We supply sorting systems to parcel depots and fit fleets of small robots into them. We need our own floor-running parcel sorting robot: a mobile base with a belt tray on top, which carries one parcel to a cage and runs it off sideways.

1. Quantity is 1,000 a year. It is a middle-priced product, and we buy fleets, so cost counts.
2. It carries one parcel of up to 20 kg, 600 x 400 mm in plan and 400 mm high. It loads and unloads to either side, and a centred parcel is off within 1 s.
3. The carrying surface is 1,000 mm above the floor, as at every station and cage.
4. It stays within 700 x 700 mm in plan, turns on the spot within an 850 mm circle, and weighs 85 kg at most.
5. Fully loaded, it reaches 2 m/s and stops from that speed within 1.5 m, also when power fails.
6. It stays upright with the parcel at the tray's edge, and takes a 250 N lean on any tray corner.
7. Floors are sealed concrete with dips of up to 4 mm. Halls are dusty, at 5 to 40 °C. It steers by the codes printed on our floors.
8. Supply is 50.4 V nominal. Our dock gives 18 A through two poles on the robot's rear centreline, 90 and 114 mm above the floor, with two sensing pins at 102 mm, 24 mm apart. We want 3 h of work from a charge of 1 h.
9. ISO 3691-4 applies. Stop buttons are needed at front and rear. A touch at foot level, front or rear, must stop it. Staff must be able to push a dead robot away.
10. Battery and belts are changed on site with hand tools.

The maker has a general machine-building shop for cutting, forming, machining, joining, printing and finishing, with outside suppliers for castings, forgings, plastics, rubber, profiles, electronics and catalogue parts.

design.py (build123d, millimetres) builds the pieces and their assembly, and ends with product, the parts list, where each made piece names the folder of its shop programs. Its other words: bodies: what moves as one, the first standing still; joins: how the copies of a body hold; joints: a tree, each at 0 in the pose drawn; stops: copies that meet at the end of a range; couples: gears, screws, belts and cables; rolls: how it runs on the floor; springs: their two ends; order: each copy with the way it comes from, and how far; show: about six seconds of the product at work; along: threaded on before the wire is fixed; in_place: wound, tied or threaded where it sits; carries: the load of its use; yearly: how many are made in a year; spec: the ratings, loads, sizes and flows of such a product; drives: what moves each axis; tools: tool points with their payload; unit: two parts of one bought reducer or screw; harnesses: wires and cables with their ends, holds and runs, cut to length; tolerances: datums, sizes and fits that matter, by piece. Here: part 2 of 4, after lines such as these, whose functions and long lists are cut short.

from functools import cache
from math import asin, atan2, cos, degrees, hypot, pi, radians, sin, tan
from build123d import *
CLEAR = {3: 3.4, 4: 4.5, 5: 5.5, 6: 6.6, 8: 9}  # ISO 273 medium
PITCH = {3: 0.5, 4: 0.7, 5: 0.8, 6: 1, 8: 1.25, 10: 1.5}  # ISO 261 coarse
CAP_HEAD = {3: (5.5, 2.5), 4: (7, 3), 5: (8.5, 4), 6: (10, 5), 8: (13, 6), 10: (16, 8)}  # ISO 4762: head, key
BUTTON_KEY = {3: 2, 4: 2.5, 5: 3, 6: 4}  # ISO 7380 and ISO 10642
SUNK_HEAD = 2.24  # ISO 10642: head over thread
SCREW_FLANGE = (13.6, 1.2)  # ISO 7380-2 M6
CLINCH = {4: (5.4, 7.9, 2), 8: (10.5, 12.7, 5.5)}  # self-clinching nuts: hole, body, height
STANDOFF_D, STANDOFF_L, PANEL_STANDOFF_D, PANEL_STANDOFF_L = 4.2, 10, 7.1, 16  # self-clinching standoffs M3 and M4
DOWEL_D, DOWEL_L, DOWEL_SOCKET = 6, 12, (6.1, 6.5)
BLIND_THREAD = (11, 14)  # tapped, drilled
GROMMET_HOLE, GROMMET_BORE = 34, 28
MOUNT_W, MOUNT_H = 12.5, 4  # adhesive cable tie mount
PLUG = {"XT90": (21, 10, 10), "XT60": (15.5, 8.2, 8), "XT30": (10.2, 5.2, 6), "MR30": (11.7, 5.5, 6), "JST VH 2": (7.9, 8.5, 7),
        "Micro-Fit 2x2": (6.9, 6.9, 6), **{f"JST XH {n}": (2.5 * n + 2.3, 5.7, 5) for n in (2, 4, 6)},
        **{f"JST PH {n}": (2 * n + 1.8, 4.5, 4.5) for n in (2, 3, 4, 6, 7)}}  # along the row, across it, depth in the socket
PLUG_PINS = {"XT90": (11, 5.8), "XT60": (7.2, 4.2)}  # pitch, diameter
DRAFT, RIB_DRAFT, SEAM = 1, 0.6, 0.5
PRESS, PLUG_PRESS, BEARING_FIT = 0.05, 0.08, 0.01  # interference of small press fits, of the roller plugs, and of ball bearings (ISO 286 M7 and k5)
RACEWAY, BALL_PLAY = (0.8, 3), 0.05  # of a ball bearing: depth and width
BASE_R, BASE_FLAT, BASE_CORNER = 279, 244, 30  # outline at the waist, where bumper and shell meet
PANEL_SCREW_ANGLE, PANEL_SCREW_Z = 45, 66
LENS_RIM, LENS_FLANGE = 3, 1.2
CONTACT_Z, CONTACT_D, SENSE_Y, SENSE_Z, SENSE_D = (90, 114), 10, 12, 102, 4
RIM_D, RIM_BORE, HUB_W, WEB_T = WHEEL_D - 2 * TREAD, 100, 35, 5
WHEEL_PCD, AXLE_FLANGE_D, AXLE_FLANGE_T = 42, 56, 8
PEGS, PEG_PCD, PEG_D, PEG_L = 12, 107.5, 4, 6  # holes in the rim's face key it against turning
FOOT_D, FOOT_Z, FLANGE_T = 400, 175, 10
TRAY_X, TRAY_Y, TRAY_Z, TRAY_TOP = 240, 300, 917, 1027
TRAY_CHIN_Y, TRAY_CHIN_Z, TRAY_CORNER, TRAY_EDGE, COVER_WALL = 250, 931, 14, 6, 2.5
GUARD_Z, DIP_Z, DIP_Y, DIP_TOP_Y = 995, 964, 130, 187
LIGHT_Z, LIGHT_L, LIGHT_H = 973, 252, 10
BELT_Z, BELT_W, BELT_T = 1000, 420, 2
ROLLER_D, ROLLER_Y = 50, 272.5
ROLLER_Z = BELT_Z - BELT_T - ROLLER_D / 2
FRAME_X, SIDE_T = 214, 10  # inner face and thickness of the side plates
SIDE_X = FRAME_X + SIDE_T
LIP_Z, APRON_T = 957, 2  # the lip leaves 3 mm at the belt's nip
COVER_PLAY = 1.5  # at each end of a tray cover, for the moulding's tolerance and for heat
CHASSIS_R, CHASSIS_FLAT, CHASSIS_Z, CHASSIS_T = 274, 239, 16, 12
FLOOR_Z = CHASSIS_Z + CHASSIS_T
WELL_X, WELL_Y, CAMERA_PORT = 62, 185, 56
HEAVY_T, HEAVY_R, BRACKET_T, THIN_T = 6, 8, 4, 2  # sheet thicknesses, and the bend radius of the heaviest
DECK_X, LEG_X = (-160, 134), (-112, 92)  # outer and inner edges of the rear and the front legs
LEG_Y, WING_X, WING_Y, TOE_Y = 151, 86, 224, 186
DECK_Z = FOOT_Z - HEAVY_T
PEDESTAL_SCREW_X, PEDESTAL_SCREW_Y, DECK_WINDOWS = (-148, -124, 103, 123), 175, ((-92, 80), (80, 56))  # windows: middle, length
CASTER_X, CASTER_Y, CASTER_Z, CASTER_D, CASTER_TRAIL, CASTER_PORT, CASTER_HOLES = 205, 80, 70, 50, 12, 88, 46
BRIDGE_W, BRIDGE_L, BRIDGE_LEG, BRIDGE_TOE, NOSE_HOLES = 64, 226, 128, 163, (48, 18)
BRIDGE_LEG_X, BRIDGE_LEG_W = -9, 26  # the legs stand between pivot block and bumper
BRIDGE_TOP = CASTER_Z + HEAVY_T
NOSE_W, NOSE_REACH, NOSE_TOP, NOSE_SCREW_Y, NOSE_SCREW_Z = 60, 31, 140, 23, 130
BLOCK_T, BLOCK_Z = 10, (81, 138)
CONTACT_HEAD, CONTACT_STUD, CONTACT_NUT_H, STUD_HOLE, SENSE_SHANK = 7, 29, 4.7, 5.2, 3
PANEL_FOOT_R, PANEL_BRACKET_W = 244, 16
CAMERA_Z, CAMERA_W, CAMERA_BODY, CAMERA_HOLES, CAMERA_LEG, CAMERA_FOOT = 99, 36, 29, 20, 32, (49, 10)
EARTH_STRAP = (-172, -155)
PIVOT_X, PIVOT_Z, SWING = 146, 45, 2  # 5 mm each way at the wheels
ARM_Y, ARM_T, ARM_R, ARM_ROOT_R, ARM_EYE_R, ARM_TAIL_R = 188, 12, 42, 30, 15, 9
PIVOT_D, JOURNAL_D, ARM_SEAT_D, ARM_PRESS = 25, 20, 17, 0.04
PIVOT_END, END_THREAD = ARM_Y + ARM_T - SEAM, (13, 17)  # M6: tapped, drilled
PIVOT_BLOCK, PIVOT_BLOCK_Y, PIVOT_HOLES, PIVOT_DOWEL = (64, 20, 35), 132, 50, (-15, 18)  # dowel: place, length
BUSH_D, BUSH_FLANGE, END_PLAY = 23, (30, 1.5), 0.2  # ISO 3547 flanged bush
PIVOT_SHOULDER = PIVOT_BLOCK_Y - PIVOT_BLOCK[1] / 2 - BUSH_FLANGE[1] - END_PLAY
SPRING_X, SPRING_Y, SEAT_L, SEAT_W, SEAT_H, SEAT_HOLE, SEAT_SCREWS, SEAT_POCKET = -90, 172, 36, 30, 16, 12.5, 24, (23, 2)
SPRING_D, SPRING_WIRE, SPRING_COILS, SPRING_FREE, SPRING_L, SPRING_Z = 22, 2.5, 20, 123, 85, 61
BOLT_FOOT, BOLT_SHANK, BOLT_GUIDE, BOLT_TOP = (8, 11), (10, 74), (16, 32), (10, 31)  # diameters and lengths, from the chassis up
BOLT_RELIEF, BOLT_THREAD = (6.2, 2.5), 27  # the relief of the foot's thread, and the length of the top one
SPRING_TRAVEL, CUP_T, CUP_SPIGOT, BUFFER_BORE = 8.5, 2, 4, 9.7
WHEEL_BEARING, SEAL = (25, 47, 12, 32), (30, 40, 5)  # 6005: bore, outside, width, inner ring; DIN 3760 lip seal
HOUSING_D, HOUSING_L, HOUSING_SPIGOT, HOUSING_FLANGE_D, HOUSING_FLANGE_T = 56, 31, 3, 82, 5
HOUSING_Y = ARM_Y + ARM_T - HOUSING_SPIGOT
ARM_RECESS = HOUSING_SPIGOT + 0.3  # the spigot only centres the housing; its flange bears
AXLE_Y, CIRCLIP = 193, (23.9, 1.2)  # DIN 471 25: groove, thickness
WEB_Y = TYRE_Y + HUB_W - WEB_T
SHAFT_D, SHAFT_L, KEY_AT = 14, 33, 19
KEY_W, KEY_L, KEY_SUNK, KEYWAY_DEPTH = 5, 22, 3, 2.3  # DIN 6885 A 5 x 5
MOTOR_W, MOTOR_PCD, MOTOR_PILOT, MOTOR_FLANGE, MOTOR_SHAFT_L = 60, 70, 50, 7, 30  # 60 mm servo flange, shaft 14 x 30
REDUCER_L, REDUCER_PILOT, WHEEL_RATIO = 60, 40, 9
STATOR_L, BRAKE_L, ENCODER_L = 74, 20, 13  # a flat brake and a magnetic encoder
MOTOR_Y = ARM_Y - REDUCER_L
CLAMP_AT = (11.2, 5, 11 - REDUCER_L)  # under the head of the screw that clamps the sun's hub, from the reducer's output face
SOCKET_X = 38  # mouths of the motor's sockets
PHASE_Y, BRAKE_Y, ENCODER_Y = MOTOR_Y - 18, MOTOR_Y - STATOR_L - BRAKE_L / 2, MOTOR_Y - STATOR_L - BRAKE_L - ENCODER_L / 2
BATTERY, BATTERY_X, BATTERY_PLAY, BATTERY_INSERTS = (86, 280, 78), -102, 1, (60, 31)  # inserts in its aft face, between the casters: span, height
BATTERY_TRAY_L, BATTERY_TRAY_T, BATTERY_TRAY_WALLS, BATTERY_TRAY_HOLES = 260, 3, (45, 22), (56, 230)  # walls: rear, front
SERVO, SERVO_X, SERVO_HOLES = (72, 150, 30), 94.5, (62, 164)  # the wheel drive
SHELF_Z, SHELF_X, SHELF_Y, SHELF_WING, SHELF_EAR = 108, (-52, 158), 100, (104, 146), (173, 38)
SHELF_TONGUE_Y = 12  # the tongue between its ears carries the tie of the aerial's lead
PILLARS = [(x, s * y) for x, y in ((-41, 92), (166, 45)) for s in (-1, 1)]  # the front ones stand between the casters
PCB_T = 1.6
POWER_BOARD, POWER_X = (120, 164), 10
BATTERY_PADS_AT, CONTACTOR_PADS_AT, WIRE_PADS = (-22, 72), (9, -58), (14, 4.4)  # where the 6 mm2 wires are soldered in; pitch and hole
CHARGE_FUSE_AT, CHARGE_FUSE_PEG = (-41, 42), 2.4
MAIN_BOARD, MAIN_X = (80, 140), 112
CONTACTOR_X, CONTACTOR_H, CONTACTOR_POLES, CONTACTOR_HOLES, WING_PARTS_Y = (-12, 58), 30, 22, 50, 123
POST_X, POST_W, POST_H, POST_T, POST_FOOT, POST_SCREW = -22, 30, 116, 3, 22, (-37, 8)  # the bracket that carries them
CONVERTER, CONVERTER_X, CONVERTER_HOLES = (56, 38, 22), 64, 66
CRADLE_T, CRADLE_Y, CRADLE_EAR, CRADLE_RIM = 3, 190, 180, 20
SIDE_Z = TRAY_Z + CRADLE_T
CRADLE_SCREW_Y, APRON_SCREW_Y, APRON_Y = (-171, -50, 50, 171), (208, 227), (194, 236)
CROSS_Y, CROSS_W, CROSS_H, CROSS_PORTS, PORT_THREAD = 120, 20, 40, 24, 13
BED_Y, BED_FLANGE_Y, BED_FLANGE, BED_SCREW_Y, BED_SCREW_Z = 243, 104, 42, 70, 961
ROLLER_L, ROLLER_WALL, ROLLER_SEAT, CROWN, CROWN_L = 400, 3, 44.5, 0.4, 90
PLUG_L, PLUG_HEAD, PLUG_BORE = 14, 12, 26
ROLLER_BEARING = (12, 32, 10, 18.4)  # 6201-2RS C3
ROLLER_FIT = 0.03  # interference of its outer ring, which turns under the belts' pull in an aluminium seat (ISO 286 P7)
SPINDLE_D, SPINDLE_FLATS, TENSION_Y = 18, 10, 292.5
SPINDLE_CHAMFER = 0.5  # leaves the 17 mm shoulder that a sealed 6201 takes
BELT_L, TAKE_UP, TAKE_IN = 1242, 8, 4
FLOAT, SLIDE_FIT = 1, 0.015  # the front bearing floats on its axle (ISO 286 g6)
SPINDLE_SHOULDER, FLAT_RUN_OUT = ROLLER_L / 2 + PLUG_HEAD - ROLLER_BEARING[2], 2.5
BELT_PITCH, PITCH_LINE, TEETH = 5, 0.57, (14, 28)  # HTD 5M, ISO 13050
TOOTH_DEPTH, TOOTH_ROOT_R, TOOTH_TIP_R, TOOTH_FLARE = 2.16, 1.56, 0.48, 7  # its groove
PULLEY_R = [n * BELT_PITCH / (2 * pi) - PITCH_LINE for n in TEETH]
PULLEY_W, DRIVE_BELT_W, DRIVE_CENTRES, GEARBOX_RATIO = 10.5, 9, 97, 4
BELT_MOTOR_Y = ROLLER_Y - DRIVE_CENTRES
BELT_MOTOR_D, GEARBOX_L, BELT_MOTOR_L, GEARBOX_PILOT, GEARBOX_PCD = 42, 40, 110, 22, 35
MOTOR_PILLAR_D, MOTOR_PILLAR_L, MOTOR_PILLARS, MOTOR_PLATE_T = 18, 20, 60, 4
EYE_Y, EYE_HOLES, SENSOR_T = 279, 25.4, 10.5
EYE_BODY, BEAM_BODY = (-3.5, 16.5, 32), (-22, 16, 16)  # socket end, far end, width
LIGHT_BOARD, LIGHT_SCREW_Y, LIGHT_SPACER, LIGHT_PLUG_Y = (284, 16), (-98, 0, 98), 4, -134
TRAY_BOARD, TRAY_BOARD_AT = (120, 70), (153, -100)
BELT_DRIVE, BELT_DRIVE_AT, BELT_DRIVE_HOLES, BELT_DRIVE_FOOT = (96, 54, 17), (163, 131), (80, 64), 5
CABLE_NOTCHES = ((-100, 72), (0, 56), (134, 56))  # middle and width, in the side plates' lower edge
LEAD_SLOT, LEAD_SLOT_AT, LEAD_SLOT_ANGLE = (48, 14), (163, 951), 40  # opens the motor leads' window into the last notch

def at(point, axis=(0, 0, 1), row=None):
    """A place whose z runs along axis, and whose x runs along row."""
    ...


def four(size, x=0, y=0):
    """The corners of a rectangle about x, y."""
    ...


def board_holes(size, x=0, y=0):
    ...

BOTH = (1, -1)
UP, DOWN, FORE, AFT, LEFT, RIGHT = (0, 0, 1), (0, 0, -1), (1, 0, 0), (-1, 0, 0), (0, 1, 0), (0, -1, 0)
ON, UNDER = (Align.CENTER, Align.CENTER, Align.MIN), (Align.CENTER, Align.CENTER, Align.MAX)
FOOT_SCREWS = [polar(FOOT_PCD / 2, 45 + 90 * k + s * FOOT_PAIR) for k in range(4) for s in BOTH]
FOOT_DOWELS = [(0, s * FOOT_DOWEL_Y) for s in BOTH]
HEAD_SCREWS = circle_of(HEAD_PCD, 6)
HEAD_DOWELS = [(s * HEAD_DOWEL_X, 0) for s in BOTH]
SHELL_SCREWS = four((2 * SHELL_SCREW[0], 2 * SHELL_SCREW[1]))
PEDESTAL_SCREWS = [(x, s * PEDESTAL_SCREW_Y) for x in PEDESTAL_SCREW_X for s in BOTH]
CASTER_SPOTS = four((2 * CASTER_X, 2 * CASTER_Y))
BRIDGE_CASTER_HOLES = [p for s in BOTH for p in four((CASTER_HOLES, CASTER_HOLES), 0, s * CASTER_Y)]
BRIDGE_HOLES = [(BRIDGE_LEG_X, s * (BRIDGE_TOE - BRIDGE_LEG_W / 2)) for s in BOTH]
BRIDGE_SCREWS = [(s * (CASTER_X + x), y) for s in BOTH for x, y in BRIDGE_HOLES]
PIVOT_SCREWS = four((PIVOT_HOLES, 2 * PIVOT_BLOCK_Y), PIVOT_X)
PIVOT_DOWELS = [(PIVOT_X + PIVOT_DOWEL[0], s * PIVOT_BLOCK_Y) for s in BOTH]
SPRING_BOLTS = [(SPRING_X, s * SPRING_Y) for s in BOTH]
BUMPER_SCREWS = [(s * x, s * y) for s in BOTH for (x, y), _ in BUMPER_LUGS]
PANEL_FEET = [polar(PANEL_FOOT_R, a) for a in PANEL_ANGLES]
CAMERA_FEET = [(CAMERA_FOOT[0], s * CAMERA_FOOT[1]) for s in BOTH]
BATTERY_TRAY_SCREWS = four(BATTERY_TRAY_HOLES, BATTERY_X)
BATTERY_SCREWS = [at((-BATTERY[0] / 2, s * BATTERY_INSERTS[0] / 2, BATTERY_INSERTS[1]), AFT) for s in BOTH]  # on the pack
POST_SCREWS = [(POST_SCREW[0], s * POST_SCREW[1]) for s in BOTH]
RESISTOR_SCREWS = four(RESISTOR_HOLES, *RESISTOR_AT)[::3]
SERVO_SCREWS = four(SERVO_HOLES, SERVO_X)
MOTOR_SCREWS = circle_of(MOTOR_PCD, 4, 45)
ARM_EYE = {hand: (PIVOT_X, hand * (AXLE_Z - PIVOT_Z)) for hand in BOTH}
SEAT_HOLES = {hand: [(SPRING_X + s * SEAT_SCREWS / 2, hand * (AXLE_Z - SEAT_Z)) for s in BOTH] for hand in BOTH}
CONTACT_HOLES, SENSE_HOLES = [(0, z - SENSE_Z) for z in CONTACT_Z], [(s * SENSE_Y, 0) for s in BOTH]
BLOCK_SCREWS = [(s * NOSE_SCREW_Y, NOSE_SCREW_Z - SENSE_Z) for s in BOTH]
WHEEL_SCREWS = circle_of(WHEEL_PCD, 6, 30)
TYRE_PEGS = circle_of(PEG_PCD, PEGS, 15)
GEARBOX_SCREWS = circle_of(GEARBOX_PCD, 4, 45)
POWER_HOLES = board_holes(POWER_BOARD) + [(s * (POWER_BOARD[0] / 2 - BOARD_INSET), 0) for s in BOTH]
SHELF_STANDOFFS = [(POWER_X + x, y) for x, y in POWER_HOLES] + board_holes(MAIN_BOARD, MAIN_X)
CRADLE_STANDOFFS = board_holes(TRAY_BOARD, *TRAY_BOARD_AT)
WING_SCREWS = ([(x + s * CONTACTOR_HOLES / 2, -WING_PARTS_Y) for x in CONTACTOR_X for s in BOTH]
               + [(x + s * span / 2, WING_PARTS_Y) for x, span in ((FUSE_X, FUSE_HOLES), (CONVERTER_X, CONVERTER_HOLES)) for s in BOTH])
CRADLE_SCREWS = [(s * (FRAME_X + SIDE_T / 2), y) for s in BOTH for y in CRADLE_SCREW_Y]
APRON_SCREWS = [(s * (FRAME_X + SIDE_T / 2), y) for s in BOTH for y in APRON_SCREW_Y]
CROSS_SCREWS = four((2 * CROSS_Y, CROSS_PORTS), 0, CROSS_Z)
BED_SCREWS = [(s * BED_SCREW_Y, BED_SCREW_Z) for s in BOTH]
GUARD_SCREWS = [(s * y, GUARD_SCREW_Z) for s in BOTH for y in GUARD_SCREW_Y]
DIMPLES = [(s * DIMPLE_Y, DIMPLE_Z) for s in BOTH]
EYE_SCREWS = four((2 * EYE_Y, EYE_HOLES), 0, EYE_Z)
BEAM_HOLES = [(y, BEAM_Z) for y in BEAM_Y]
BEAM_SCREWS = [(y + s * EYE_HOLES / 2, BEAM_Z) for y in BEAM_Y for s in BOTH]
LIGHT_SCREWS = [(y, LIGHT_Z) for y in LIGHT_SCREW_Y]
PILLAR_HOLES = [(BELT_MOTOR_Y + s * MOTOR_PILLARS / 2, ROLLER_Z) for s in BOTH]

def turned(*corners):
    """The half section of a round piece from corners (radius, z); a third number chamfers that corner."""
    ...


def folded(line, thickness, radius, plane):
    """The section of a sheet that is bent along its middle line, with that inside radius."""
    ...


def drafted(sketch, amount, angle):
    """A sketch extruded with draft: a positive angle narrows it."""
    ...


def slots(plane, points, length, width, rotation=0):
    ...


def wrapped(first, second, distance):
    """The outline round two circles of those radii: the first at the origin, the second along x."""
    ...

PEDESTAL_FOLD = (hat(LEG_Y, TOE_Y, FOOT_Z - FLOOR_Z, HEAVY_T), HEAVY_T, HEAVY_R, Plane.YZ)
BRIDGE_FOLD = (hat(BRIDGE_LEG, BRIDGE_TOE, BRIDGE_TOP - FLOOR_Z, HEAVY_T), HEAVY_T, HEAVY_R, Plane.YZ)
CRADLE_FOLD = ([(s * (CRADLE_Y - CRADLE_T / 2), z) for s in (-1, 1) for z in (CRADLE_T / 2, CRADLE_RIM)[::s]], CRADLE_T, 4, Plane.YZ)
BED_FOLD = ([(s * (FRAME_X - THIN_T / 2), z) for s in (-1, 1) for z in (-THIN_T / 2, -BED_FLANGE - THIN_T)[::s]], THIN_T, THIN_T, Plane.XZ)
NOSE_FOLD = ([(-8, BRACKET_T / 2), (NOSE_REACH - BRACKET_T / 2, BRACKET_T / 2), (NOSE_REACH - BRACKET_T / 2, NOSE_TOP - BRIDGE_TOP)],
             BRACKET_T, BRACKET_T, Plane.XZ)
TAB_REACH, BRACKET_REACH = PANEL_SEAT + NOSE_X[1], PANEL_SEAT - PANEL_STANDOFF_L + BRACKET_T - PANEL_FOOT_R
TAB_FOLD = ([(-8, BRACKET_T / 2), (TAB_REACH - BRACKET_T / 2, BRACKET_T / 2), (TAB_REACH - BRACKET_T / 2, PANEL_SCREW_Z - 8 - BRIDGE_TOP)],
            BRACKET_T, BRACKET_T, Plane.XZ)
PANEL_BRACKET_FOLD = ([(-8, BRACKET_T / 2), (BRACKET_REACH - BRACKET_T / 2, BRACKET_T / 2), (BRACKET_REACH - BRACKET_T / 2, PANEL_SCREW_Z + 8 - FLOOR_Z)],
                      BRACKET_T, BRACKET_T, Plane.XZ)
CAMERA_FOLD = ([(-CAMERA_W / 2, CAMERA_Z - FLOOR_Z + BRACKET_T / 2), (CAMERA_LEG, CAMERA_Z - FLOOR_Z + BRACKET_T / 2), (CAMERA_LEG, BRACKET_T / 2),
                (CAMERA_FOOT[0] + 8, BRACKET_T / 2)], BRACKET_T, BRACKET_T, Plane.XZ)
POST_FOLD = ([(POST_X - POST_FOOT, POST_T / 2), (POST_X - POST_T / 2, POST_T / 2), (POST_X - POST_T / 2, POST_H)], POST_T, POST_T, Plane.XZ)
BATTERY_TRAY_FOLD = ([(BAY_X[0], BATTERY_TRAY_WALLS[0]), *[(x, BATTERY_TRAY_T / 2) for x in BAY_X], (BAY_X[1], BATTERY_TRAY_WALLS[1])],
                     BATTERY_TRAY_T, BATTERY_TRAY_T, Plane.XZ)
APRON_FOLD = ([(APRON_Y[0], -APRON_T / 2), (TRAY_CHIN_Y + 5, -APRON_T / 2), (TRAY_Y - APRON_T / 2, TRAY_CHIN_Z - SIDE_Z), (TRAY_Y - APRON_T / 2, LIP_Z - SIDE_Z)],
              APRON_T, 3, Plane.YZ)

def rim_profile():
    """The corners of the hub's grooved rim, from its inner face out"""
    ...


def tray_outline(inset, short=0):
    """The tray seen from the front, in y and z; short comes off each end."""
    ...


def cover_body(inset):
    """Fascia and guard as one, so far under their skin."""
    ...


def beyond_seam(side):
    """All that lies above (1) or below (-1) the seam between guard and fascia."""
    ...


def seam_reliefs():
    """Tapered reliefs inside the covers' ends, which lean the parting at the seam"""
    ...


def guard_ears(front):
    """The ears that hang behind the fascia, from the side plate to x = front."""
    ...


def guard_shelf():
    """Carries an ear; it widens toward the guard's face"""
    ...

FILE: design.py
def make_guard():
    with BuildPart() as guard:
        add(cover_body(0))
        add([cover_body(COVER_WALL), seam_reliefs()], mode=Mode.SUBTRACT)
        with Locations(*[(SIDE_X, y, GUARD_Z) for y, _ in GUARD_SCREWS]):
            add(guard_shelf())
        add(beyond_seam(1), mode=Mode.INTERSECT)
        add(guard_ears(SIDE_X + COVER_WALL))
        extrude(slots(Plane.YZ.offset(SIDE_X), GUARD_SCREWS, CLEAR[4] + 2 * COVER_PLAY, CLEAR[4]), COVER_WALL, mode=Mode.SUBTRACT)
        window = slots(Plane.YZ.offset(TRAY_X - COVER_WALL), [(0, LIGHT_Z)], LIGHT_L + 0.3, LIGHT_H + 0.3)
        add(drafted(window, COVER_WALL, DRAFT), mode=Mode.SUBTRACT)
    return guard.part


def make_tray_lens():
    with BuildPart() as lens:
        with BuildSketch():
            SlotOverall(LIGHT_L, LIGHT_H)
        extrude(amount=COVER_WALL, taper=DRAFT)
        with BuildSketch():
            SlotOverall(LIGHT_L + 2 * LENS_RIM, LIGHT_H + 2 * LENS_RIM)
        extrude(amount=-LENS_FLANGE)
    return lens.part


def make_end_strip():
    """Closes the underside below a roller, and guards its nip. z = 0 is the side plates' lower edge."""
    with BuildPart() as strip:
        extrude(folded(*APRON_FOLD), FRAME_X - SEAM, both=True)
        with BuildSketch():  # ears, slotted so that the strip follows its roller when the belt is taken up
            with Locations((0, APRON_Y[0])):
                RectangleRounded(2 * SIDE_X, APRON_Y[1] - APRON_Y[0], 2, align=(Align.CENTER, Align.MIN))
        extrude(amount=-APRON_T)
        middles = [(x, y - (TAKE_UP - TAKE_IN) / 2) for x, y in APRON_SCREWS]
        extrude(slots(Plane.XY, middles, CLEAR[4] + TAKE_UP + TAKE_IN, CLEAR[4], 90), -APRON_T, mode=Mode.SUBTRACT)
    return strip.part


# ---- Chassis and brackets

CHASSIS_THREADS = {3: RESISTOR_SCREWS, 4: BUMPER_SCREWS + PANEL_FEET + CAMERA_FEET + SERVO_SCREWS + PILLARS + BATTERY_TRAY_SCREWS + [EARTH_STRAP],
                   6: PIVOT_SCREWS, 8: PEDESTAL_SCREWS + BRIDGE_SCREWS + SPRING_BOLTS}


def make_chassis_plate():
    with BuildPart() as plate:
        with BuildSketch() as outline:
            Circle(CHASSIS_R)
            Rectangle(3 * CHASSIS_R, 2 * CHASSIS_FLAT, mode=Mode.INTERSECT)
            with Locations(*[(0, s * (WELL_Y + 50)) for s in BOTH]):
                Rectangle(2 * WELL_X, 100, mode=Mode.SUBTRACT)
            fillet(outline.vertices().filter_by(lambda v: abs(v.X) < WELL_X + 1), 5)
            fillet(outline.vertices().filter_by(lambda v: abs(v.X) > 2 * WELL_X and abs(v.Y) > 1), BASE_CORNER)
            Circle(CAMERA_PORT / 2, mode=Mode.SUBTRACT)
            with Locations(*CASTER_SPOTS):
                Circle(CASTER_PORT / 2, mode=Mode.SUBTRACT)
        extrude(amount=CHASSIS_T)
        for size, points in (*CHASSIS_THREADS.items(), (DOWEL_D, PIVOT_DOWELS)):
            with Locations(*points):
                Hole(size / 2)
    return plate.part


def make_pedestal():
    """A four-legged table over the camera bay; its wings carry the shells."""
    relief = LEG_Y - HEAVY_T / 2 - HEAVY_R - HEAVY_T
    with BuildPart() as pedestal:
        extrude(Pos(sum(DECK_X) / 2, 0) * folded(*PEDESTAL_FOLD), (DECK_X[1] - DECK_X[0]) / 2, both=True)
        with BuildSketch():
            with Locations(*[(sum(LEG_X) / 2, s * (relief + 50)) for s in BOTH]):
                RectangleRounded(LEG_X[1] - LEG_X[0], 100, 4)
            for x, length in DECK_WINDOWS:
                with Locations((x, 0)):
                    RectangleRounded(length, 140, 15)
            Circle(GROMMET_HOLE / 2)
        extrude(amount=FOOT_Z, mode=Mode.SUBTRACT)
        with BuildSketch(Plane.XY.offset(DECK_Z - FLOOR_Z)):
            with Locations(*[(0, s * (WING_Y - 55)) for s in BOTH]):
                RectangleRounded(2 * WING_X, 110, 10)
        extrude(amount=HEAVY_T)
        for size, points in ((CLEAR[8], PEDESTAL_SCREWS), (6, FOOT_SCREWS), (DOWEL_D, FOOT_DOWELS), (4, SHELL_SCREWS + POST_SCREWS)):
            with Locations(*points):
                Hole(size / 2)
    return pedestal.part


def make_caster_bridge():
    """Spans a pair of casters; drawn for the front."""
    with BuildPart() as bridge:
        extrude(folded(*BRIDGE_FOLD), BRIDGE_W / 2, both=True)
        with BuildSketch() as outline:
            Rectangle(BRIDGE_W, BRIDGE_L)
            with Locations((BRIDGE_LEG_X, 0)):
                SlotOverall(2 * BRIDGE_TOE, BRIDGE_LEG_W, rotation=90)
            fillet(outline.vertices().filter_by(lambda v: abs(v.Y) < BRIDGE_LEG), HEAVY_T / 2)
        extrude(amount=BRIDGE_TOP, mode=Mode.INTERSECT)
        with Locations(*BRIDGE_HOLES):
            Hole(CLEAR[8] / 2)
        with Locations(Plane.XY.offset(BRIDGE_TOP - FLOOR_Z)):
            with Locations(*BRIDGE_CASTER_HOLES):
                CounterSinkHole(CLEAR[6] / 2, SUNK_HEAD * 6 / 2, counter_sink_angle=90)
            with Locations(*four(NOSE_HOLES)):
                Hole(4 / 2)
    return bridge.part


def make_nose_bracket():
    """Carries the lidar in front, and the charging block behind."""
    with BuildPart() as bracket:
        extrude(folded(*NOSE_FOLD), NOSE_W / 2, both=True)
        with BuildSketch(Plane.YZ.offset(NOSE_REACH - 14)):
            RectangleRounded(34, 2 * (CONTACT_Z[1] + 12 - BRIDGE_TOP), 4)
        extrude(amount=20, mode=Mode.SUBTRACT)
        with GridLocations(0, NOSE_HOLES[1], 1, 2):
            Hole(CLEAR[4] / 2)
        with Locations(*[at((NOSE_REACH, s * NOSE_SCREW_Y, NOSE_SCREW_Z - BRIDGE_TOP), FORE) for s in BOTH]):
            Hole(CLEAR[4] / 2)
    return bracket.part


def make_nose_tab():
    with BuildPart() as tab:
        extrude(folded(*TAB_FOLD), PANEL_BRACKET_W / 2, both=True)
        with BuildSketch():
            RectangleRounded(16, NOSE_HOLES[1] + 14, 3)
        extrude(amount=BRACKET_T)
        with GridLocations(0, NOSE_HOLES[1], 1, 2):
            Hole(CLEAR[4] / 2)
        with Locations(at((TAB_REACH, 0, PANEL_SCREW_Z - BRIDGE_TOP), FORE)):
            Hole(4 / 2)
    return tab.part


def make_panel_bracket():
    with BuildPart() as bracket:
        extrude(folded(*PANEL_BRACKET_FOLD), PANEL_BRACKET_W / 2, both=True)
        Hole(CLEAR[4] / 2)
        with Locations(at((BRACKET_REACH, 0, PANEL_SCREW_Z - FLOOR_Z), FORE)):
            Hole(PANEL_STANDOFF_D / 2)
    return bracket.part


def make_camera_bracket():
    with BuildPart() as bracket:
        extrude(folded(*CAMERA_FOLD), CAMERA_W / 2, both=True)
        with GridLocations(CAMERA_HOLES, CAMERA_HOLES, 2, 2):
            Hole(CLEAR[3] / 2)
        with Locations(*CAMERA_FEET):
            Hole(CLEAR[4] / 2)
        with BuildSketch(Plane.YZ.offset(CAMERA_LEG)):  # for the camera's plug
            with Locations((0, CAMERA_Z - 18 - FLOOR_Z)):
                RectangleRounded(18, 11, 4)
        extrude(amount=BRACKET_T, both=True, mode=Mode.SUBTRACT)
    return bracket.part


def make_harness_bracket():
    """Stands on the deck inside the column, and holds its harness on both sides of the plug pair."""
    with BuildPart() as bracket:
        extrude(folded(*POST_FOLD), POST_W / 2, both=True)
        with Locations(*POST_SCREWS):
            Hole(CLEAR[4] / 2)
    return bracket.part


def make_battery_tray():
    """A channel on the chassis; two screws draw the pack against its rear wall."""
    with BuildPart() as tray:
        extrude(folded(*BATTERY_TRAY_FOLD), BATTERY_TRAY_L / 2, both=True)
        with Locations(Plane.XY.offset(BATTERY_TRAY_T)):
            with Locations(*four(BATTERY_TRAY_HOLES)):
                CounterSinkHole(CLEAR[4] / 2, SUNK_HEAD * 4 / 2, counter_sink_angle=90)
            with Locations(*BATTERY_SCREWS):
                Hole(CLEAR[5] / 2)
    return tray.part


def make_electrical_plate():
    tongue = [(x, SHELF_TONGUE_Y) for x in (SHELF_EAR[0], SHELF_X[1])]
    half = [*tongue, (SHELF_X[1], SHELF_EAR[1]), SHELF_EAR, (SHELF_EAR[0], SHELF_Y), (SHELF_WING[0], SHELF_Y), SHELF_WING, (SHELF_X[0], SHELF_WING[1])]
    with BuildPart() as plate:
        with BuildSketch() as outline:
            Polygon(*half, *[(x, -y) for x, y in half[::-1]], align=None)
            fillet(outline.vertices(), 5)
        extrude(amount=BRACKET_T)
        for size, points in ((CLEAR[4], PILLARS), (STANDOFF_D, SHELF_STANDOFFS), (4, WING_SCREWS)):
            with Locations(*points):
                Hole(size / 2)
    return plate.part


def make_charge_block():
    """x across the robot, y up, z outward from the bracket."""
    with BuildPart() as block:
        with BuildSketch():
            with Locations((0, BLOCK_Z[0] - SENSE_Z)):
                RectangleRounded(NOSE_W, BLOCK_Z[1] - BLOCK_Z[0], 4, align=(Align.CENTER, Align.MIN))
        extrude(amount=BLOCK_T)
        for size, points in ((STUD_HOLE, CONTACT_HOLES), (SENSE_SHANK, SENSE_HOLES), (4, BLOCK_SCREWS)):
            with Locations(*points):
                Hole(size / 2)
    return block.part


def make_charge_contact():
    """z = 0 is under the head; the M5 stud runs up."""
    with BuildPart() as contact:
        revolve(turned((0, -CONTACT_HEAD), (CONTACT_D / 2, -CONTACT_HEAD), (CONTACT_D / 2, 0, 0.3), (2.5, 0), (2.5, CONTACT_STUD, 0.6), (0, CONTACT_STUD)))
    return contact.part


def make_contactor_link():
    span = CONTACTOR_X[1] - CONTACTOR_X[0] - CONTACTOR_POLES
    with BuildPart() as link:
        with BuildSketch():
            SlotCenterToCenter(span, 14)
            with GridLocations(span, 0, 2, 1):
                Circle(CLEAR[5] / 2, mode=Mode.SUBTRACT)
        extrude(amount=THIN_T)
    return link.part


def bare_board(size, holes):
    with BuildPart() as board:
        with BuildSketch():
            Rectangle(*size)
            with Locations(*holes):
                Circle(3.2 / 2, mode=Mode.SUBTRACT)
        extrude(amount=PCB_T)
    return board.part


def make_power_board():
    with BuildPart() as board:
        add(bare_board(POWER_BOARD, POWER_HOLES))
        with Locations(BATTERY_PADS_AT, CONTACTOR_PADS_AT), GridLocations(WIRE_PADS[0], 0, 2, 1):
            Hole(WIRE_PADS[1] / 2)
        with Locations(CHARGE_FUSE_AT):
            Hole(CHARGE_FUSE_PEG / 2)
    return board.part


def make_main_board():
    return bare_board(MAIN_BOARD, board_holes(MAIN_BOARD))


def make_tray_board():
    return bare_board(TRAY_BOARD, board_holes(TRAY_BOARD))


def make_light_board():
    return bare_board(LIGHT_BOARD, [(y, 0) for y in LIGHT_SCREW_Y])


# ---- Suspension and wheel; z runs outward along the axle

PIVOT_KEY_Y = PIVOT_END - KEY_L / 2


def make_pivot_shaft(milled=True):
    journal, seat = JOURNAL_D / 2 - 0.02, (ARM_SEAT_D + ARM_PRESS) / 2
    end = [(PIVOT_D / 2, PIVOT_SHOULDER), (journal, PIVOT_SHOULDER), (journal, ARM_Y, 0.3), (seat, ARM_Y), (seat, PIVOT_END, 0.7), (0, PIVOT_END)]
    with BuildPart() as shaft:
        revolve(turned(*end, *[(c[0], -c[1], *c[2:]) for c in end[::-1]]))
        if milled:
            keyseats = slots(Plane.YZ.offset(ARM_SEAT_D / 2 - KEY_SUNK), [(0, s * PIVOT_END) for s in BOTH], 2 * KEY_L, KEY_W, 90)
            extrude(keyseats, KEY_W, mode=Mode.SUBTRACT)
            with Locations(*[(0, 0, s * PIVOT_END) for s in BOTH]):
                Hole(6 / 2, END_THREAD[0])
                Hole((6 - PITCH[6]) / 2, END_THREAD[1])
    return shaft.part


def make_pivot_block():
    with BuildPart() as block:
        Box(*PIVOT_BLOCK, align=ON)
        with Locations(*[at((0, s * PIVOT_BLOCK[1] / 2, PIVOT_Z - FLOOR_Z), (0, s, 0)) for s in BOTH]):
            CounterSinkHole(BUSH_D / 2, BUSH_D / 2 + 0.3, counter_sink_angle=90)
        with GridLocations(PIVOT_HOLES, 0, 2, 1):
            Hole(CLEAR[6] / 2)
        with Locations((PIVOT_DOWEL[0], 0)):
            Hole(DOWEL_SOCKET[0] / 2, DOWEL_SOCKET[1])
    return block.part


def make_swing_arm(hand=1, broached=True):
    eye, tail = ARM_EYE[hand], SEAT_HOLES[hand][1]
    with BuildPart() as arm:
        with BuildSketch() as outline:
            Circle(ARM_R)
            for (x, y), radius in ((eye, ARM_EYE_R), (tail, ARM_TAIL_R)):
                add(wrapped(ARM_ROOT_R, radius, hypot(x, y)), rotation=degrees(atan2(y, x)))
            fillet(outline.vertices().filter_by(lambda v: abs(hypot(v.X, v.Y) - ARM_R) < 0.1), 10)
        extrude(amount=ARM_T)
        with Locations((0, 0, ARM_T)):
            CounterBoreHole(REDUCER_PILOT / 2, HOUSING_D / 2, ARM_RECESS)
        with Locations(eye):
            Hole(ARM_SEAT_D / 2)
            if broached:
                Box(ARM_SEAT_D / 2 + KEYWAY_DEPTH, KEY_W, ARM_T, align=(Align.MIN, Align.CENTER, Align.MIN), mode=Mode.SUBTRACT)
        with Locations(*MOTOR_SCREWS, *SEAT_HOLES[hand]):
            Hole(CLEAR[5] / 2)
    return arm.part


def make_right_swing_arm():
    return make_swing_arm(-1)


def make_spring_seat():
    """About the spring's axis; +y meets the arm. One pocket centres the spring, the other the droop stop."""
    face = ARM_Y - SPRING_Y
    with BuildPart() as seat:
        with Locations((0, face - SEAT_W / 2)):
            Box(SEAT_L, SEAT_W, SEAT_H)
        with Locations(*[at((0, 0, s * SEAT_H / 2), (0, 0, s)) for s in BOTH]):
            CounterBoreHole(SEAT_HOLE / 2, SEAT_POCKET[0] / 2, SEAT_POCKET[1])
        with Locations(*[at((s * SEAT_SCREWS / 2, face, 0), LEFT) for s in BOTH]):
            Hole(5 / 2, BLIND_THREAD[0])
            Hole((5 - PITCH[5]) / 2, BLIND_THREAD[1])
    return seat.part


def make_spring():
    return make_ring(SPRING_D - 2 * SPRING_WIRE, SPRING_D, SPRING_L)


BOLT_L = BOLT_SHANK[1] + BOLT_GUIDE[1] + BOLT_TOP[1]

def make_spring_bolt():
    """A stud that stands on z = 0. Its collar guides the spring and backs the bump stop; the nuts run on its top."""
    foot, shank, guide, top = (d / 2 for d, _ in (BOLT_FOOT, BOLT_SHANK, BOLT_GUIDE, BOLT_TOP))
    low, high = BOLT_SHANK[1], BOLT_L - BOLT_TOP[1]
    with BuildPart() as bolt:
        revolve(turned((0, -BOLT_FOOT[1]), (foot, -BOLT_FOOT[1], 0.8), (foot, -BOLT_RELIEF[1]), (BOLT_RELIEF[0] / 2, -BOLT_RELIEF[1]), (BOLT_RELIEF[0] / 2, 0),
                       (shank, 0), (shank, low), (guide, low, 0.5), (guide, high, 1), (top, high), (top, BOLT_L, 1), (0, BOLT_L)))
    return bolt.part


def make_spring_cup():
    """Centres the spring under the nuts; the spigot points up from z = 0."""
    spigot = SPRING_D / 2 - SPRING_WIRE - 0.3
    with BuildPart() as cup:
        revolve(turned((5.25, -CUP_T), (SPRING_D / 2 + 1, -CUP_T), (SPRING_D / 2 + 1, 0, 0.3), (spigot, 0), (spigot, CUP_SPIGOT, 0.5), (5.25, CUP_SPIGOT)))
    return cup.part


def make_bearing_housing():
    seat, seal, body, deep = (WHEEL_BEARING[1] - BEARING_FIT) / 2, SEAL[1] / 2, HOUSING_D / 2, 2 * WHEEL_BEARING[2]
    face = HOUSING_SPIGOT + HOUSING_FLANGE_T
    with BuildPart() as housing:
        revolve(turned((seat, 0, 0.5), (body - 0.02, 0, 0.5), (body - 0.02, HOUSING_SPIGOT), (HOUSING_FLANGE_D / 2, HOUSING_SPIGOT, 0.5),
                       (HOUSING_FLANGE_D / 2, face, 0.5), (body, face), (body, HOUSING_L, 1), (seal, HOUSING_L, 0.7), (seal, deep), (seat, deep)))
        with Locations(*MOTOR_SCREWS):
            Hole(CLEAR[5] / 2)
    return housing.part


AXLE_L, AXLE_GROOVE = WEB_Y - AXLE_Y, (HOUSING_Y - AXLE_Y - CIRCLIP[1] - 0.1, HOUSING_Y - AXLE_Y)
KEYWAY_TO = SHAFT_D / 2 + KEYWAY_DEPTH


def make_wheel_axle():
    bore, seat, land, groove = SHAFT_D / 2, (WHEEL_BEARING[0] + BEARING_FIT) / 2, SEAL[0] / 2, CIRCLIP[0] / 2
    shoulder, flange = AXLE_GROOVE[1] + 2 * WHEEL_BEARING[2], AXLE_L - AXLE_FLANGE_T
    rim = AXLE_FLANGE_D / 2 - 0.02
    with BuildPart() as axle:
        revolve(turned((bore, 0, 0.5), (seat, 0, 0.7), (seat, AXLE_GROOVE[0]), (groove, AXLE_GROOVE[0]), (groove, AXLE_GROOVE[1]), (seat, AXLE_GROOVE[1]),
                       (seat, shoulder), (land, shoulder, 0.7), (land, flange), (rim, flange, 0.5), (rim, AXLE_L, 0.5), (bore, AXLE_L)))
        Box(KEYWAY_TO, KEY_W, AXLE_L, align=(Align.MIN, Align.CENTER, Align.MIN), mode=Mode.SUBTRACT)
        with Locations(*WHEEL_SCREWS):
            Hole(6 / 2)
    return axle.part


def make_wheel_hub():
    web, spigot = HUB_W - WEB_T, AXLE_FLANGE_D / 2
    with BuildPart() as hub:
        revolve(turned((RIM_BORE / 2, 0, 1), *rim_profile(), (0, HUB_W), (0, web), (spigot, web), (spigot, web - 3, 0.5), (RIM_BORE / 2, web - 3)))
        Hole(4 / 2)
        with Locations(*WHEEL_SCREWS):
            Hole(CLEAR[6] / 2)
        with Locations(*[(x, y, HUB_W) for x, y in TYRE_PEGS]):
            Hole(PEG_D / 2, PEG_L)
    return hub.part


# ---- Conveyor

def make_cradle():
    with BuildPart() as cradle:
        extrude(folded(*CRADLE_FOLD), FRAME_X - 1, both=True)
        with BuildSketch():
            RectangleRounded(2 * SIDE_X, 2 * CRADLE_EAR, 2)
        extrude(amount=CRADLE_T)
        for size, points in ((GROMMET_HOLE, [(0, 0)]), (CLINCH[8][0], HEAD_SCREWS), (DOWEL_D + 0.3, HEAD_DOWELS), (CLEAR[5], CRADLE_SCREWS),
                             (STANDOFF_D, CRADLE_STANDOFFS), (CLEAR[4], four(BELT_DRIVE_HOLES, *BELT_DRIVE_AT))):
            with Locations(*points):
                Hole(size / 2)
    return cradle.part


SIDE_HOLES = {CLEAR[6]: CROSS_SCREWS + PILLAR_HOLES, CLEAR[4]: BED_SCREWS, 7: BEAM_HOLES}
SIDE_THREADS = {4: GUARD_SCREWS + DIMPLES, 3: EYE_SCREWS + BEAM_SCREWS + LIGHT_SCREWS}
EDGE_THREADS = {5: CRADLE_SCREW_Y, 4: [s * y for s in BOTH for y in APRON_SCREW_Y]}


def make_side_plate():
    """x is the robot's y and y its height. The motor stands fast; screws draw the drive roller out to tension the toothed belt,
    and the idler to tension and track the conveyor belt."""
    with BuildPart() as plate:
        with BuildSketch():
            add(tray_outline(COVER_WALL + SEAM, COVER_PLAY))
            with Locations(*[(s * ROLLER_Y, ROLLER_Z) for s in BOTH]):
                RectangleRounded(ROLLER_BEARING[0] + 2 * TAKE_UP, SPINDLE_FLATS + 0.3, 2, mode=Mode.SUBTRACT)
            with Locations(*[(s * (TENSION_Y + 10), ROLLER_Z) for s in BOTH]):
                RectangleRounded(20, 12, 1, mode=Mode.SUBTRACT)
            with Locations((BELT_MOTOR_Y, ROLLER_Z - 4)):
                SlotOverall(32, 24, rotation=90, mode=Mode.SUBTRACT)
            with Locations(LEAD_SLOT_AT):
                SlotOverall(*LEAD_SLOT, rotation=LEAD_SLOT_ANGLE, mode=Mode.SUBTRACT)
            for y, width in CABLE_NOTCHES:
                with Locations((y, SIDE_Z)):
                    RectangleRounded(width, 52, 6, mode=Mode.SUBTRACT)
        extrude(amount=SIDE_T)
        for size, points in (SIDE_HOLES | SIDE_THREADS).items():
            with Locations(*points):
                Hole(size / 2)
        with Locations(*[at((s * TENSION_Y, ROLLER_Z, SIDE_T / 2), FORE) for s in BOTH]):
            Hole(CLEAR[5] / 2, TENSION_Y - ROLLER_Y)
        for size, spots in EDGE_THREADS.items():
            with Locations(*[at((y, SIDE_Z, SIDE_T / 2), RIGHT) for y in spots]):
                Hole(size / 2, BLIND_THREAD[0])
                Hole((size - PITCH[size]) / 2, BLIND_THREAD[1])
    return plate.part


def cross_section():
    """An extruded box with two screw ports."""
    with BuildSketch() as section:
        RectangleRounded(CROSS_W, CROSS_H, 1)
        RectangleRounded(CROSS_W - 5, CROSS_H - 5, 1, mode=Mode.SUBTRACT)
        with Locations(*[(0, s * (CROSS_H / 2 - 1), 0) for s in BOTH]):
            RectangleRounded(CROSS_W - 2, 24, 1)
        RectangleRounded(CROSS_W, CROSS_H, 1, mode=Mode.INTERSECT)
        with Locations(*four((CROSS_W, CROSS_PORTS))):
            RectangleRounded(9, 7, 1, mode=Mode.SUBTRACT)
        with GridLocations(0, CROSS_PORTS, 1, 2):
            Circle((6 - PITCH[6]) / 2, mode=Mode.SUBTRACT)
    return section.sketch


def make_cross_member():
    with BuildPart() as member:
        extrude(cross_section(), FRAME_X, both=True)
        with Locations(*[(0, i * CROSS_PORTS / 2, j * FRAME_X) for i in BOTH for j in BOTH]):
            Hole(6 / 2, PORT_THREAD)
    return member.part


def make_slider_bed():
    """z = 0 is the face that the belt slides on."""
    with BuildPart() as bed:
        extrude(folded(*BED_FOLD), BED_FLANGE_Y, both=True)
        with BuildSketch():
            RectangleRounded(BELT_W - 4, 2 * BED_Y, 4)
        extrude(amount=-THIN_T)
        with Locations(*[at((0, y, z - BELT_Z + BELT_T), FORE) for y, z in BED_SCREWS]):
            Hole(CLINCH[4][0] / 2)
    return bed.part


def make_roller_tube():
    """Crowned by a taper at each end, which keeps the belt in the middle."""
    r, seat, half = ROLLER_D / 2, ROLLER_SEAT / 2, ROLLER_L / 2
    end = [(r, half - CROWN_L), (r - CROWN, half), (seat, half, 0.5), (seat, half - PLUG_L - 1), (r - ROLLER_WALL, half - PLUG_L - 1.5)]
    with BuildPart() as tube:
        revolve(turned(*end, *[(c[0], -c[1], *c[2:]) for c in end[::-1]]))
    return tube.part


def plug_section(head):
    """A roller's end plug with that head; z = 0 is the tube's end."""
    spigot, seat, floor = (ROLLER_SEAT + PLUG_PRESS) / 2, (ROLLER_BEARING[1] - ROLLER_FIT) / 2, PLUG_HEAD - ROLLER_BEARING[2]
    return turned((PLUG_BORE / 2, -PLUG_L), (spigot, -PLUG_L, 1), (spigot, 0), (ROLLER_D / 2 - CROWN, 0), *head,
                  (seat, PLUG_HEAD, 0.5), (seat, floor), (PLUG_BORE / 2, floor))


def make_roller_plug():
    with BuildPart() as plug:
        revolve(plug_section([(ROLLER_D / 2 - CROWN, PLUG_HEAD, 0.5)]))
    return plug.part


def tooth_gaps(radius, teeth):
    """The grooves of an HTD 5M pulley: a round root, flared flanks and rounded tips."""
    flank = 2 * TOOTH_DEPTH
    with BuildSketch() as wheel:
        Circle(radius)
        with PolarLocations(radius - TOOTH_DEPTH + TOOTH_ROOT_R, teeth):
            add(wrapped(TOOTH_ROOT_R, TOOTH_ROOT_R + flank * sin(radians(TOOTH_FLARE)), flank), mode=Mode.SUBTRACT)
        fillet(wheel.vertices().filter_by(lambda v: hypot(v.X, v.Y) > radius - 0.01), TOOTH_TIP_R)
    with BuildSketch() as gaps:
        Circle(radius + 1)
        add(wheel.sketch, mode=Mode.SUBTRACT)
    return gaps.sketch


def make_roller_pulley(toothed=True):
    collar = PLUG_HEAD - PULLEY_W
    with BuildPart() as pulley:
        revolve(plug_section([(ROLLER_D / 2 - CROWN, collar), (PULLEY_R[1], collar), (PULLEY_R[1], PLUG_HEAD)]))
        if toothed:
            extrude(Plane.XY.offset(collar) * tooth_gaps(PULLEY_R[1], TEETH[1]), PULLEY_W, mode=Mode.SUBTRACT)
    return pulley.part


def make_roller_axle(milled=True):
    """The rear bearing is pressed against its shoulder; the front one, at +z, slides."""
    front, rear = ([(SPINDLE_D / 2, s * shoulder, SPINDLE_CHAMFER), (seat / 2, s * shoulder), (seat / 2, s * SIDE_X, 0.5), (0, s * SIDE_X)] for s, seat, shoulder in (
        (1, ROLLER_BEARING[0] - SLIDE_FIT, SPINDLE_SHOULDER - FLOAT), (-1, ROLLER_BEARING[0] + BEARING_FIT, SPINDLE_SHOULDER)))
    with BuildPart() as axle:
        revolve(turned(*front, *rear[::-1]))
        if milled:
            flats = slots(Plane.YZ, four((SPINDLE_FLATS + 2 * FLAT_RUN_OUT, 2 * SIDE_X)), 2 * (SIDE_T + FLAT_RUN_OUT), 2 * FLAT_RUN_OUT, 90)
            extrude(flats, SPINDLE_D, both=True, mode=Mode.SUBTRACT)
            with Locations(*[at((0, 0, s * (FRAME_X + SIDE_T / 2)), FORE) for s in BOTH]):
                Hole(5 / 2)
    return axle.part


def make_motor_pillar():
    """Its broad ends bear on the side plate with 30 to 40 MPa."""
    with BuildPart() as pillar:
        revolve(turned((6 / 2, 0), (MOTOR_PILLAR_D / 2, 0), (MOTOR_PILLAR_D / 2, MOTOR_PILLAR_L, 0.3), (6 / 2, MOTOR_PILLAR_L)))
    return pillar.part


def make_motor_plate():
    with BuildPart() as plate:
        with BuildSketch():
            RectangleRounded(MOTOR_PILLARS + MOTOR_PILLAR_D, BELT_MOTOR_D - 2, 6)
            Circle(GEARBOX_PILOT / 2 + 0.15, mode=Mode.SUBTRACT)
            with Locations(*GEARBOX_SCREWS):
                Circle(CLEAR[4] / 2, mode=Mode.SUBTRACT)
            with GridLocations(MOTOR_PILLARS, 0, 2, 1):
                Circle(CLEAR[6] / 2, mode=Mode.SUBTRACT)
        extrude(amount=MOTOR_PLATE_T)
    return plate.part


# ---- Standard parts

def make_ring(bore, outside, length):
    with BuildPart() as ring:
        Cylinder(outside / 2, length, align=ON)
        Hole(bore / 2)
    return ring.part


def hexagon(flats, z=0):
    with BuildSketch(Plane.XY.offset(z)) as outline:
        RegularPolygon(flats / 2, 6, major_radius=False)
    return outline.sketch


@cache
def make_cap_screw(d, length):
    head, key = CAP_HEAD[d]
    with BuildPart() as screw:
        revolve(turned((0, -length), (d / 2, -length, 0.4), (d / 2, 0), (head / 2, 0), (head / 2, d, d / 12), (0, d)))
        extrude(hexagon(key, d), -0.55 * d, mode=Mode.SUBTRACT)
    return screw.part


@cache
def make_button_screw(d, length):
    head, height = 1.9 * d, 0.55 * d
    with BuildPart() as screw:
        with BuildSketch(Plane.XZ):
            with BuildLine():
                Polyline((0.4 * d, height), (0, height), (0, -length), (d / 2, -length), (d / 2, 0), (head / 2, 0), (head / 2, 0.08 * d))
                RadiusArc((head / 2, 0.08 * d), (0.4 * d, height), -d)
            make_face()
        revolve()
        extrude(hexagon(BUTTON_KEY[d], height), -0.35 * d, mode=Mode.SUBTRACT)
    return screw.part


@cache
def make_sunk_screw(d, length):
    head = SUNK_HEAD * d
    with BuildPart() as screw:
        revolve(turned((0, -length), (d / 2, -length, 0.4), (d / 2, (d - head) / 2), (head / 2, 0), (0, 0)))
        extrude(hexagon(BUTTON_KEY[d]), -0.4 * d, mode=Mode.SUBTRACT)
    return screw.part


def make_flange_screw(d, length):
    with BuildPart() as screw:
        add(make_button_screw(d, length))
        add(make_ring(d, *SCREW_FLANGE))
    return screw.part


def make_set_screw(d, length):
    with BuildPart() as screw:
        Cylinder(d / 2, length, align=UNDER)
        extrude(hexagon(d / 2), -0.4 * d, mode=Mode.SUBTRACT)
    return screw.part


def make_nut(d, flats, height):
    """A nut, or a pillar that is tapped through."""
    with BuildPart() as nut:
        extrude(hexagon(flats), height)
        Hole(d / 2)
    return nut.part


def make_shelf_pillar():
    length = SHELF_Z - FLOOR_Z
    with BuildPart() as pillar:
        extrude(hexagon(7), length)
        Cylinder(4 / 2, 8, align=UNDER)
        with Locations((0, 0, length)):
            Hole(4 / 2, 10)
    return pillar.part


def make_clinch_nut(d):
    hole, body, height = CLINCH[d]
    with BuildPart() as nut:
        revolve(turned((d / 2, -0.9), (hole / 2, -0.9), (hole / 2, 0), (body / 2, 0), (body / 2, height), (d / 2, height)))
    return nut.part


def make_dowel(d=DOWEL_D, length=DOWEL_L):
    r = (d + 0.01) / 2  # m6
    with BuildPart() as dowel:
        revolve(turned((0, 0), (r, 0, 0.6), (r, length, 0.6), (0, length)))
    return dowel.part


def ball_row(radius, width, play=0):
    """The corners of an inner ring's raceway."""
    depth, half = RACEWAY[0], RACEWAY[1] / 2 - play
    return [(radius + play, width / 2 - half), (radius + play - depth, width / 2 - half), (radius + play - depth, width / 2 + half),
            (radius + play, width / 2 + half)]


def make_inner_ring(bearing):
    bore, _, width, race = bearing
    with BuildPart() as ring:
        revolve(turned((bore / 2, 0), (race / 2, 0), *ball_row(race / 2, width), (race / 2, width), (bore / 2, width)))
    return ring.part


def make_outer_ring(bearing):
    _, outside, width, race = bearing
    with BuildPart() as ring:
        revolve(turned((race / 2 + BALL_PLAY, 0), (outside / 2, 0, 0.3), (outside / 2, width, 0.3), (race / 2 + BALL_PLAY, width),
                       *ball_row(race / 2, width, BALL_PLAY)[::-1]))
    return ring.part


def make_lip_seal():
    lip, case, width = SEAL[0] / 2 - 0.2, SEAL[1] / 2 + 0.1, SEAL[2]  # as moulded: both press
    with BuildPart() as seal:
        revolve(turned((lip, 0.5), (lip + 1.5, 0.5), (lip + 2, width - 1.2), (case - 1.2, width - 1.2), (case - 1.2, 0), (case, 0), (case, width), (lip + 1, width), (lip, 1.5)))
    return seal.part


def make_clip(groove, outside, thickness, gap):
    with BuildPart() as clip:
        add(make_ring(groove, outside, thickness))
        Box(outside, gap, 3 * thickness, align=(Align.MIN, Align.CENTER, Align.CENTER), mode=Mode.SUBTRACT)
    return clip.part


def make_bush():
    bore, seat, length, (flange, thick) = JOURNAL_D / 2, (BUSH_D + PRESS) / 2, PIVOT_BLOCK[1], BUSH_FLANGE
    with BuildPart() as bush:
        revolve(turned((bore, -length), (seat, -length, 0.3), (seat, 0), (flange / 2, 0), (flange / 2, thick), (bore, thick, 0.5)))
    return bush.part


def make_key():
    """In its seat on a shaft along z."""
    with BuildPart() as key:
        with BuildSketch(Plane.YZ.offset(SHAFT_D / 2 - KEY_SUNK)):
            SlotOverall(KEY_L, KEY_W, rotation=90)
        extrude(amount=KEY_W)
    return key.part


def make_grommet(sheet):
    bore, hole = GROMMET_BORE / 2, GROMMET_HOLE / 2
    with BuildPart() as grommet:
        revolve(turned((bore, -2, 1), (hole + 3, -2, 1), (hole + 3, 0), (hole, 0), (hole, sheet), (hole + 3, sheet), (hole + 3, sheet + 2, 1), (bore, sheet + 2, 1)))
    return grommet.part


def make_tie_mount():
    """The bundle lies along x."""
    with BuildPart() as mount:
        Box(MOUNT_W, MOUNT_W, 1.2, align=ON)
        Box(8, 5, MOUNT_H, align=ON)
        with Locations((0, 0, 1.2)):
            Box(4, 5, 1.6, align=ON, mode=Mode.SUBTRACT)
    return mount.part


# ---- Bought units. A socket is (kind, mouth, way out, row) in its unit's own frame.

SERVO_SIDE = SERVO[1] / 2 + 3
SOCKETS = {
    "Wheel stator": {"phases": ("MR30", (SOCKET_X, 0, PHASE_Y - MOTOR_Y), FORE, LEFT)},
    "Wheel brake": {"coil": ("JST XH 2", (SOCKET_X, 0, -BRAKE_L / 2), FORE, LEFT)},
    "Wheel encoder": {"signals": ("JST PH 6", (SOCKET_X, 0, -ENCODER_L / 2), FORE, LEFT)},
    "Wheel drive": {**{f"phases {s}": ("MR30", (-16, s * SERVO_SIDE, 18), (0, s, 0), UP) for s in BOTH},
                    **{f"brake {s}": ("JST XH 2", (20, s * BRAKE_Y, SERVO[2] + 1), UP, LEFT) for s in BOTH},
                    **{f"encoder {s}": ("JST PH 6", (20, s * ENCODER_Y, SERVO[2] + 1), UP, LEFT) for s in BOTH},
                    "supply": ("XT60", (24, -SERVO_SIDE, 18), RIGHT, FORE), "resistor": ("JST VH 2", (4, -SERVO_SIDE, 18), RIGHT, FORE),
                    "bus": ("JST XH 4", (24, SERVO_SIDE, 18), LEFT, FORE), "stop": ("JST PH 7", (4, SERVO_SIDE, 18), LEFT, FORE)},
    "Battery": {"power": ("XT90", (-30, 115, BATTERY[2]), UP, LEFT), "bus": ("JST XH 6", (-30, -115, BATTERY[2]), UP, LEFT)},
    "Camera": {"link": ("JST PH 4", (CAMERA_BODY / 2 + 2, 0, -18), FORE, LEFT)},
    "Lidar": {"link": ("JST PH 4", (20, -32, 10), RIGHT, FORE)},
    "Contactor": {"coil": ("JST XH 4", (0, 10, CONTACTOR_H - 1), UP, FORE)},
    "Converter": {"power": ("Micro-Fit 2x2", (-18, 0, CONVERTER[2] + 2), UP, FORE)},
    "Belt stator": {"phases": ("MR30", (9, 0, BELT_MOTOR_L + 2), UP, LEFT), "encoder": ("JST PH 6", (-9, 0, BELT_MOTOR_L + 2), UP, LEFT)},
    "Belt drive": {"phases": ("MR30", (BELT_DRIVE[0] / 2 + 2, 15, 9), FORE, LEFT), "encoder": ("JST PH 6", (BELT_DRIVE[0] / 2 + 2, -8, 9), FORE, LEFT),
                   "supply": ("XT30", (-BELT_DRIVE[0] / 2 - 2, 14, 9), AFT, LEFT), "bus": ("JST PH 3", (-BELT_DRIVE[0] / 2 - 2, -14, 9), AFT, LEFT)},
    "End sensor": {"link": ("JST PH 3", (EYE_BODY[0], 0, SENSOR_T / 2), AFT, LEFT)},
    "Beam receiver": {"link": ("JST PH 3", (BEAM_BODY[0], 0, SENSOR_T / 2), AFT, LEFT)},
    "Beam sender": {"link": ("JST PH 2", (BEAM_BODY[0], 0, SENSOR_T / 2), AFT, LEFT)},
}


def sockets(unit, wall):
    """A unit's socket housings; with no wall, the room that their plugs take."""
    with BuildPart() as housings:
        for kind, mouth, out, row in SOCKETS[unit].values():
            length, width, depth = PLUG[kind]
            with Locations(at(mouth, out, row)):
                Box(length + 0.4 + 2 * wall, width + 0.4 + 2 * wall, depth + 3 * wall, align=UNDER)
                if kind in PLUG_PINS and not wall:
                    with GridLocations(PLUG_PINS[kind][0], 0, 2, 1):
                        Cylinder(PLUG_PINS[kind][1] / 2, depth, align=UNDER, mode=Mode.SUBTRACT)
    return housings.part


def motor_outline():
    """The square frame, scalloped for the flange's screws."""
    with BuildSketch() as outline:
        Rectangle(MOTOR_W, MOTOR_W)
        with PolarLocations(MOTOR_PCD / 2 + 5, 4, 45):
            Circle(10.5, mode=Mode.SUBTRACT)
    return outline.sketch


def make_wheel_stator():
    """z = 0 is the flange's face."""
    with BuildPart() as stator:
        extrude(motor_outline(), -STATOR_L)
        with BuildSketch():
            RectangleRounded(MOTOR_W, MOTOR_W, 6)
        extrude(amount=-MOTOR_FLANGE)
        Cylinder(MOTOR_PILOT / 2, 3, align=ON)
        add(sockets("Wheel stator", 1.5))
        add(sockets("Wheel stator", 0), mode=Mode.SUBTRACT)
        Hole(SHAFT_D / 2 + 0.03)
        with Locations((0, 0, -STATOR_L / 2)):
            Cylinder(15.5, STATOR_L - 22, mode=Mode.SUBTRACT)
        with Locations(*MOTOR_SCREWS):
            Hole(CLEAR[5] / 2)
    return stator.part


def make_wheel_rotor():
    """Shaft, magnets, brake disc and the encoder's magnet ring."""
    with BuildPart() as rotor:
        with Locations((0, 0, MOTOR_SHAFT_L)):
            Cylinder(SHAFT_D / 2, MOTOR_SHAFT_L + STATOR_L + BRAKE_L + 8, align=UNDER)
        for z, radius, width in ((-STATOR_L / 2, 15, STATOR_L - 23), (-STATOR_L - 4, 19, 3), (-STATOR_L - BRAKE_L - 6, 15, 1)):
            with Locations((0, 0, z)):
                Cylinder(radius, width)
    return rotor.part


def make_wheel_brake():
    with BuildPart() as brake:
        extrude(motor_outline(), -BRAKE_L)
        add(sockets("Wheel brake", 1.5))
        add(sockets("Wheel brake", 0), mode=Mode.SUBTRACT)
        CounterBoreHole(SHAFT_D / 2 + 1, 20, 6)
    return brake.part


def make_wheel_encoder():
    with BuildPart() as encoder:
        extrude(motor_outline(), -ENCODER_L)
        add(sockets("Wheel encoder", 1.5))
        add(sockets("Wheel encoder", 0), mode=Mode.SUBTRACT)
        Hole(17, 10)
    return encoder.part


def make_reducer_ring():
    """z = 0 is the output face."""
    with BuildPart() as ring:
        with BuildSketch(Plane.XY, Plane.XY.offset(13 - REDUCER_L)):
            RectangleRounded(MOTOR_W, MOTOR_W, 6)
        extrude(amount=-13)
        Cylinder(MOTOR_W / 2 - 0.5, REDUCER_L, align=UNDER)
        Cylinder(REDUCER_PILOT / 2, 3, align=ON)
        revolve(turned((0, -REDUCER_L), (MOTOR_PILOT / 2, -REDUCER_L), (MOTOR_PILOT / 2, 3.5 - REDUCER_L), (18, 3.5 - REDUCER_L), (18, -19.5), (24, -19.5),
                       (24, -4), (8.53, -4), (8.53, 3), (0, 3)), mode=Mode.SUBTRACT)
        with Locations(Plane.XY, Plane.XY.offset(-REDUCER_L)), Locations(*MOTOR_SCREWS):
            Hole(5 / 2, 11)
        with Locations(at(CLAMP_AT, LEFT)):  # the way to the clamp screw
            Cylinder(4, MOTOR_W, align=ON, mode=Mode.SUBTRACT)
    return ring.part


def make_reducer_carrier():
    """Output shaft, carrier and three planets."""
    with BuildPart() as carrier:
        revolve(turned((0, -9), (22, -9), (22, -4.2), (8.5, -4.2), (8.5, 4), (SHAFT_D / 2 - 0.01, 4), (SHAFT_D / 2 - 0.01, SHAFT_L, 0.7), (0, SHAFT_L)))
        with Locations((0, 0, -9)), PolarLocations(13.25, 3):
            Cylinder(10.3, 9, align=UNDER)
        with Locations((0, 0, KEY_AT)):
            add(make_key(), mode=Mode.SUBTRACT)
    return carrier.part


def make_reducer_sun():
    """Sun pinion on a clamping hub for the motor's shaft."""
    mouth, floor = 5 - REDUCER_L, MOTOR_SHAFT_L + 1 - REDUCER_L
    with BuildPart() as sun:
        revolve(turned((SHAFT_D / 2, mouth), (16, mouth), (16, floor + 3), (8, floor + 3), (8, -18.5), (2.65, -18.5), (2.65, -9.5), (0, -9.5),
                       (0, floor), (SHAFT_D / 2, floor)))
        with Locations((11, 0, mouth)):
            Box(12, 1.5, 15, align=ON, mode=Mode.SUBTRACT)
        with Locations(at(CLAMP_AT, LEFT)):
            Cylinder(3.8, 12, align=ON, mode=Mode.SUBTRACT)
            Hole(CLEAR[4] / 2, CLAMP_AT[1])
            Hole(4 / 2)
    return sun.part
